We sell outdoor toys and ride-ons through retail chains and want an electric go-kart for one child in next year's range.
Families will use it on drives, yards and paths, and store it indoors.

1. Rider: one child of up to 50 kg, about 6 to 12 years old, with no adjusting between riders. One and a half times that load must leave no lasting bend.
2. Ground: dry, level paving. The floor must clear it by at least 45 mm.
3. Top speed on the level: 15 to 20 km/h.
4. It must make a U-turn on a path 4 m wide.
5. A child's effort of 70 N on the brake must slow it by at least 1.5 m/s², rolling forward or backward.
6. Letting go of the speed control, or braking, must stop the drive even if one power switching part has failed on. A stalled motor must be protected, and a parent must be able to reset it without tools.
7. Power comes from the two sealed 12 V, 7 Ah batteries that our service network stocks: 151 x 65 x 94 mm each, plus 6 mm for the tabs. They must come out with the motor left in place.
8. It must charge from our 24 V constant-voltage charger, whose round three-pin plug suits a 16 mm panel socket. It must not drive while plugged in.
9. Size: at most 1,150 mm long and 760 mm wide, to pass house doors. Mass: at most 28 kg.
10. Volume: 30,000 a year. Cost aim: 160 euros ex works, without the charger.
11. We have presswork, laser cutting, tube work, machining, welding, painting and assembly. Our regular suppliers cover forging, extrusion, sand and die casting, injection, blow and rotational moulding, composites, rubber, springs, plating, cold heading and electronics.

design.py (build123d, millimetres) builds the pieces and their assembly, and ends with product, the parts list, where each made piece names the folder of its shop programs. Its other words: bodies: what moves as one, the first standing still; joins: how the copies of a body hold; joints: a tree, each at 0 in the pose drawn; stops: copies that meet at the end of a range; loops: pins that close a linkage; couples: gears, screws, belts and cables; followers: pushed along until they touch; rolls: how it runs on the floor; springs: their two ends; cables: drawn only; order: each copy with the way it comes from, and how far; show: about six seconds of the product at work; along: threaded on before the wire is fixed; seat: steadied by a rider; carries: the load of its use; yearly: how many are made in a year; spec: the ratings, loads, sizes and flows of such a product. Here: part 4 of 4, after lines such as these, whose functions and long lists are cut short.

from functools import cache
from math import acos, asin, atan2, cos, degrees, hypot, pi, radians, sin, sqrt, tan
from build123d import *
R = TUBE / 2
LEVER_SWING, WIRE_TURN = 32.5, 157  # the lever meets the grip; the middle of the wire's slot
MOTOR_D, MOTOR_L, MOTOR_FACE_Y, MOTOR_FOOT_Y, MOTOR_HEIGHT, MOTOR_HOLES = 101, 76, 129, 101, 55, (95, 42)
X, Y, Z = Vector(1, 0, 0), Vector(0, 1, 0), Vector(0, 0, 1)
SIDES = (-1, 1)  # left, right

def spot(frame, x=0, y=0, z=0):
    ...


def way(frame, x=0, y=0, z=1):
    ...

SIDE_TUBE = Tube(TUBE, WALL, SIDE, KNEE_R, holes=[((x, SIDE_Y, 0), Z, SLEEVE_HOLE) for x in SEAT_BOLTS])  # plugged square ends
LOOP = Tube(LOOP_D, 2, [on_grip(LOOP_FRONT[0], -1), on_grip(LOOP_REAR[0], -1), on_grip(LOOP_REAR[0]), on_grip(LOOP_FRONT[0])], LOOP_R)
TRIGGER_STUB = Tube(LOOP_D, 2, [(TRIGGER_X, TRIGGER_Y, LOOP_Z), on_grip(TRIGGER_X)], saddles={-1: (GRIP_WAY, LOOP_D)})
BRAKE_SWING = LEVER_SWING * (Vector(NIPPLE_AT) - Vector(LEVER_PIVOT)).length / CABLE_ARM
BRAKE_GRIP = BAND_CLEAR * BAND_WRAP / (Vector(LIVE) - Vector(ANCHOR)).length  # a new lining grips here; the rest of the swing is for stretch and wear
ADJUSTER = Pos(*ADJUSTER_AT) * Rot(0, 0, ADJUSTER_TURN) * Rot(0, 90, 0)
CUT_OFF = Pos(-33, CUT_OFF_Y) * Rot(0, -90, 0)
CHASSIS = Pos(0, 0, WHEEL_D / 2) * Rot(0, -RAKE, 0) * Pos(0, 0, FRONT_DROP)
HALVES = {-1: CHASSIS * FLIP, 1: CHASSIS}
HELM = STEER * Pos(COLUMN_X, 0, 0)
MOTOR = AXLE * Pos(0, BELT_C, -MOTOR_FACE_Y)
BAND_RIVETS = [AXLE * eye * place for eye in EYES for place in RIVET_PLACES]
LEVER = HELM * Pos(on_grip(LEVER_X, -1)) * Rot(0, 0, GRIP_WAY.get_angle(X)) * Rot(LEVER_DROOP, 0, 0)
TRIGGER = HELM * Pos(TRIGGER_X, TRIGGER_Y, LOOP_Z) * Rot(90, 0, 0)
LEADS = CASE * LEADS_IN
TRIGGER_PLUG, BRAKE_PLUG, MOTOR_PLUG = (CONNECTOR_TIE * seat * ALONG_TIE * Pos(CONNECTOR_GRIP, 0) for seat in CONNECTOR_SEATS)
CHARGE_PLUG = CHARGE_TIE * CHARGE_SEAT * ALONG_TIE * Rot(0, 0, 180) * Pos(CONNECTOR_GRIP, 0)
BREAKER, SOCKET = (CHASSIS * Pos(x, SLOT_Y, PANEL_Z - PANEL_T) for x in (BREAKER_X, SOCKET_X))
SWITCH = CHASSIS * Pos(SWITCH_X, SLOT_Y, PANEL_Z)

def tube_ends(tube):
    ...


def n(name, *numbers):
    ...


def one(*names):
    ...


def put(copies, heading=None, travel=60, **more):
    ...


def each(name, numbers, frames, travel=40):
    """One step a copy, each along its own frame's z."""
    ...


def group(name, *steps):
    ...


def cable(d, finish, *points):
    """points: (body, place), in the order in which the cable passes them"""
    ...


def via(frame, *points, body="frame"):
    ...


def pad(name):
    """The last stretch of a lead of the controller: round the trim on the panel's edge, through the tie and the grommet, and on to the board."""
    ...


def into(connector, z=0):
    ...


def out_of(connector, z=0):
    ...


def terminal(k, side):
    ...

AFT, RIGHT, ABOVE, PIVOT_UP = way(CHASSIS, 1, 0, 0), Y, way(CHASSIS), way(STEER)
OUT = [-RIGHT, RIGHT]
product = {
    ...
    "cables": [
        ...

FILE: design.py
        cable(3, "red rubber", *via(SWITCH, (10, 0, -26), (8, -6, -42)), *via(CHASSIS, (750, -110, 88), (700, -110, 98), (676, -106, 118)), *pad("B+")),
        cable(3, "black rubber", *terminal(0, -1), *via(CHASSIS, (668, -95, 111)), *pad("B-")),
        cable(3, "blue rubber", *via(BREAKER, (0, -8, -30), (-10, -8, -36), (-38, -10, -22)), *pad("M+")),  # the breaker is in the motor's lead, where it sees the whole current of a stall
        cable(3, "blue rubber", *out_of(MOTOR_PLUG, 4), *via(CHASSIS, (666, -96, 40)), *via(BREAKER, (-25, 6, -44), (-4, 8, -40), (0, 8, -30))),
        cable(3, "yellow rubber", *out_of(MOTOR_PLUG, -4), *via(CHASSIS, (655, -99, 26), (668, -102, 98)), *pad("M-")),
        *[cable(3, colour, *via(MOTOR, (x, 30, MOTOR_L), (x - 6, 32, MOTOR_L + 8)), *via(CHASSIS, (668, 30, 114 + z), (659, 12 - z, 88), (658, -16 - z, 36 + z)), *into(MOTOR_PLUG, z))
          for colour, x, z in (("blue rubber", -12, 4), ("yellow rubber", -18, -4))],
        *[cable(2, colour, *via(SOCKET * Rot(0, 0, turn), (3.8, 0, -12), (3.8, 0, -40)), *via(CHASSIS, (694, -101 + z, 88)), *into(CHARGE_PLUG, z))
          for colour, turn, z in (("red rubber", 150, 2.5), ("black rubber", 30, -2.5), ("white rubber", 270, 0))],  # plus, minus, and the pin that bars the drive
        cable(3, "black rubber", *out_of(CHARGE_PLUG), *via(CHASSIS, (672, -109, 22), (663, -109, 32), (660, -109, 100)), *pad("charger")),  # three cores
        cable(3, "red rubber", *via(SWITCH, (0, 0, -26), (-8, -4, -38)), *via(CHASSIS, (750, -105, 92), (700, -106, 94), (672, -102, 116)), *pad("battery")),  # the charge passes the switch by
    ],

    "order": [
        put(one("Cross tube")), put(one("Left bay tube", "Right bay tube"), AFT), put(one("Tail tube"), AFT), put(one("Spine"), -AFT), put(one("Nose tube"), -AFT),
        *[put(n("Side tube", k), OUT[k - 1]) for k in (1, 2)],
        put(one("Beam"), -ABOVE), put(one("Floor", "Nose floor"), -ABOVE), put(one("Column"), PIVOT_UP), put(one("Front brace", "Rear brace"), PIVOT_UP, 120),
        *[put(one(f"{side} {piece}"), ABOVE + out) for piece in ("strut", "rail") for side, out in zip(("Left", "Right"), OUT)],

        put(n("Stay", 1, 2), ABOVE * 2 - AFT), put(n("Stay", 3, 4, 5), ABOVE * 2 + AFT), put(one("Front bumper"), ABOVE * 2 - AFT), put(one("Rear bumper"), ABOVE * 2 + AFT),
        *[put(n("Front horn", k) + n("Rear horn", k), OUT[k - 1]) for k in (1, 2)], put(n("Hanger", 1, 2), -ABOVE), put(one("Brake bracket"), -ABOVE),
        put(n("Cover tab", 1, 2, 3, 4) + one("Jack tab", "Pivot tube", "Tray"), ABOVE), put(one("Panel"), ABOVE),
        put(n("Clinch nut", 1, 2, 3, 4), -ABOVE), put(n("Clinch nut", 5), ABOVE), put(n("Clinch nut", 6), -AFT, 20), put(one("Floor grommet"), ABOVE, 10),
        put(n("Stud", 1, 2, 3, 4), ABOVE, 20), put(n("Stud", 5, 6, 7, 8), RIGHT, 15), put(one("Gasket"), -RIGHT, 20), put(one("Edge trim"), -AFT, 15),
        *each("Frame plug", (1, 2, 3, 4), [HALVES[side] * end for side in SIDES for end in tube_ends(SIDE_TUBE)]),
        put(n("Horn plug", 1, 2) + n("Corner plug", 3, 4), AFT, 20), put(n("Horn plug", 3, 4) + n("Corner plug", 1, 2), -AFT, 20),
        put(n("Steering bush", 1), PIVOT_UP), put(n("Steering bush", 2), -PIVOT_UP),
        *[step for k, side, out in zip((1, 2), ("Left", "Right"), OUT) for step in [
            put(n("Boot", k), out, 90), put(n("Kingpin bush", 2 * k - 1), Z), put(n("Kingpin bush", 2 * k), -Z),
            group(f"{side} spindle", put(one(f"{side} yoke")), put(n("Stub axle", k), out)), put([f"@{side} spindle"], out),
            put(n("Kingpin", k), Z), put(n("Washer", k), -Z), put(n("Button screw", k), -Z),
            group(f"{side} front wheel", put(n("Hub", k)), put(n("Tread", k), out, 80),  # a tread is moulded onto its hub
                  put(n("Front bearing inner", k) + n("Front bearing outer", k), -out),
                  put(n("Bearing spacer", k), out), put(n("Front bearing inner", k + 2) + n("Front bearing outer", k + 2), out)),
            put([f"@{side} front wheel"], out, 100), put(n("Wheel washer", k), out), put(n("Large washer", k), out), put(n("M8 lock nut", k), out)]],
        group("brake", put(one("Band")), put(n("Band eye", 1, 2), RIGHT), *each("Rivet", (1, 2, 3, 4), BAND_RIVETS, 8), put(one("Lining"), RIGHT),
              put(one("Crank"), -AFT), put(one("Live pin"), RIGHT), put(one("Swivel"), RIGHT), put(one("Spring seat"), -AFT), put(one("Return spring"), -AFT)),
        put(["@brake"], -ABOVE, 80), put(n("Adjuster", 2), -AFT, 20), put(one("Anchor pin"), -RIGHT), put(n("M5 washer", 2), RIGHT), put(n("M5 lock nut", 7), RIGHT),
        put(one("Drum"), path=[RIGHT * 30, -ABOVE * 80]),
        group("pulley", put(one("Axle pulley")), put(one("Belt"), in_place="wound")), put(["@pulley"], -ABOVE, 200),  # the endless belt is slipped over the flanges
        group("axle", put(one("Axle")), put(n("Hub key", 1, 2), -ABOVE)), put(["@axle"], -RIGHT, 700), put(n("Set screw", 1, 2), -ABOVE),
        *[step for k, out in zip((1, 2), OUT) for bolts in [range(3 * k - 2, 3 * k + 1)] for step in [
            group(f"bearing {k}", put(n("Bearing housing", k)), put(n("Rear bearing inner", k) + n("Rear bearing outer", k), -out)), put([f"@bearing {k}"], out, 150),
            put(n("Axle spacer", k), out, 150), put(n("Axle cover", k), out, 150), put(n("Shim", k), out), put(n("Washer", *[b + 2 for b in bolts]), out), put(n("Hanger screw", *bolts), out),
            put(n("M6 lock nut", *bolts), -out, 15), put(n("Wheel key", k), -ABOVE),
            group(f"rear wheel {k}", put(n("Hub", k + 2)), put(n("Tread", k + 2), out, 80)), put([f"@rear wheel {k}"], out, 100),  # moulded on too
            put(n("Step washer", k), out), put(n("M10 lock nut", k), out)]],
        put(one("Socket", "Breaker"), path=[-ABOVE * 13, RIGHT * 40, ABOVE * 60]), put(one("Socket nut", "Breaker nut"), ABOVE),
        group("controller", put(one("Controller case")), put(one("Heat pad"), RIGHT), put(one("Board"), RIGHT), put(n("Board screw", 1, 2, 3, 4), RIGHT),
              put(one("Lead grommet"), way(LEADS), 10)),  # its leads are soldered on the bench, and get their terminals and connectors once they are through the grommet
        put(["@controller"], -RIGHT, 20), put(n("M4 lock nut", 5, 6, 7, 8), -RIGHT, 15),
        group("jackscrew", put(one("Jackscrew")), put(one("Jack nut"), ABOVE)), put(["@jackscrew"], -ABOVE),
        group("motor", put(one("Motor", "Motor shaft")), put(one("Motor pulley"), RIGHT), put(n("M4 set screw", 2), -ABOVE), put(one("Motor plate"), -ABOVE),
              put(n("Motor screw", 1, 2, 3, 4), -ABOVE)),
        put(["@motor"], ABOVE, 150), put(one("Pivot bolt"), RIGHT, 80), put(n("M6 lock nut", 7), -RIGHT, 15),
        put(one("Switch", "Rocker"), ABOVE),
        put(n("Battery", 1), path=[RIGHT * 30, ABOVE * 160]), put(n("Battery", 2), ABOVE, 160), put(one("Strap"), in_place="tied"),
        group("steering wheel", put(one("Rear spoke")), put(one("Steering shaft"), -PIVOT_UP), put(one("Cross spoke"), way(HELM, -1, 0, 0)), put(one("Loop"), PIVOT_UP),
              put(one("Trigger stub"), -RIGHT), *each("Grip plug", (1, 2, 3), [HELM * end for end in tube_ends(LOOP) + tube_ends(TRIGGER_STUB)[:1]])),
        group("brake lever", put(one("Lever bracket")), put(one("Cut-off switch", "Cut-off plunger"), way(LEVER * CUT_OFF)), put(one("Adjuster"), way(LEVER * ADJUSTER)),
              group("lever", put(one("Lever")), put(one("Nipple"), way(LEVER))), put(["@lever"], way(LEVER, 1, 0, 0)),
              put(one("Lever pin"), way(LEVER)), put(one("M5 washer"), -way(LEVER)), put(n("M5 lock nut", 6), -way(LEVER))),
        # The trigger and the brake lever lie loose beside the column while their cable and leads are drawn through the loose cover's slot, laid, plugged in and tied.
        put(one("Fuse", "Trigger connector"), ABOVE, 150), put(one("Brake connector"), ABOVE, 150), put(one("Motor connector"), ABOVE, 150),
        put(one("Charge connector"), path=[-AFT * 40, ABOVE * 150]), put(one("Column tie", "Lead tie", "Charge tie", "Fuse tie", "Connector tie"), in_place="tied"),
        # The steering wheel goes in bare, with no cable on it; only then are the trigger and the lever slid on.
        put(one("Steering cover"), ABOVE, 170), put(n("Cover screw", 1, 2), ABOVE), put(["@steering wheel"], PIVOT_UP, 220),
        put(one("Trigger housing", "Trigger paddle"), -RIGHT, 45), put(one("M4 set screw"), way(TRIGGER, 1, 0, 0), 20),
        put(["@brake lever"], way(LEVER, -1, 0, 0)), put(one("Clamp screw"), way(LEVER)), put(n("M5 lock nut", 5), -way(LEVER)),
        # The crank is pushed forward until a 5 mm key slips through the bracket's right cheek into the swivel, and so holds both. The wire is drawn taut,
        # pinched to 4 N m with a 3 mm key through the left cheek, cut 5 behind the crank and capped. The guard goes on after that.
        put(one("Brake guard"), -ABOVE, 90), put(n("M4 lock nut", 1, 2, 3, 4), -ABOVE, 15),
        put(one("Belt guard"), -ABOVE, 90), put(n("Cover screw", 3, 4, 5), -ABOVE),
        put(one("Control arm"), -PIVOT_UP), put(n("Large washer", 3), -PIVOT_UP), put(n("M8 lock nut", 3), -PIVOT_UP), put(one("Left tie rod", "Right tie rod"), -Z),
        *[put(n(name, *k), -up) for name in ("Rod bush", "Rod screw") for k, up in (((1, 2), Z), ((3, 4), PIVOT_UP))], put(n("M5 lock nut", 1, 2), Z, 12), put(n("M5 lock nut", 3, 4), PIVOT_UP, 12),
        put(one("Motor cover"), ABOVE, 170), put(n("Washer", 9, 10, 11, 12), ABOVE), put(n("Button screw", 3, 4, 5, 6), ABOVE), put(one("Socket cap"), ABOVE),
        put(one("Seat"), ABOVE, 200), put(n("Seat nut", 1, 2, 3, 4), -ABOVE), put(n("Washer", 13, 14, 15, 16), ABOVE, 20), put(n("Button screw", 7, 8, 9, 10), ABOVE, 20),
    ],
    "show": [{"move": {"rocker": 16}, "seconds": 0.4}, {"move": {"steering": 30}, "seconds": 0.8}, {"move": {"steering": -30}, "seconds": 1.2}, {"move": {"steering": 0, "trigger": 35}, "seconds": 0.8},
             {"move": {"motor": 2160}, "seconds": 2.2, "steady": True}, {"move": {"trigger": 0, "lever": LEVER_SWING * BRAKE_GRIP / BRAKE_SWING, "eye": -BRAKE_GRIP}, "seconds": 0.6}],
    "carries": [{"on": ["Seat-1"], "newtons": 530}],
    "seat": "Seat-1",
    "spec": {"size": [1040, 690, 372], "grams": 25000, "volts": 24, "watts": 250,
             "work": [{"drive": "lever", "by": "hand", "out": "crank", "travel": BRAKE_SWING, "newtons": 3000},
                      {"drive": "steering", "by": "arm", "out": "left spindle", "travel": 55, "newtons": 2000}],
             "loads": [{"joint": "axle", "newton_metres": 20}, {"joint": "steering", "newton_metres": 14}, {"joint": "lever", "newtons": 150}, {"on": "Loop-1", "newtons": 200, "way": AFT},
                       {"on": "Floor-1", "newtons": 530, "at": spot(CHASSIS, 280, 110, -R)}]},
}
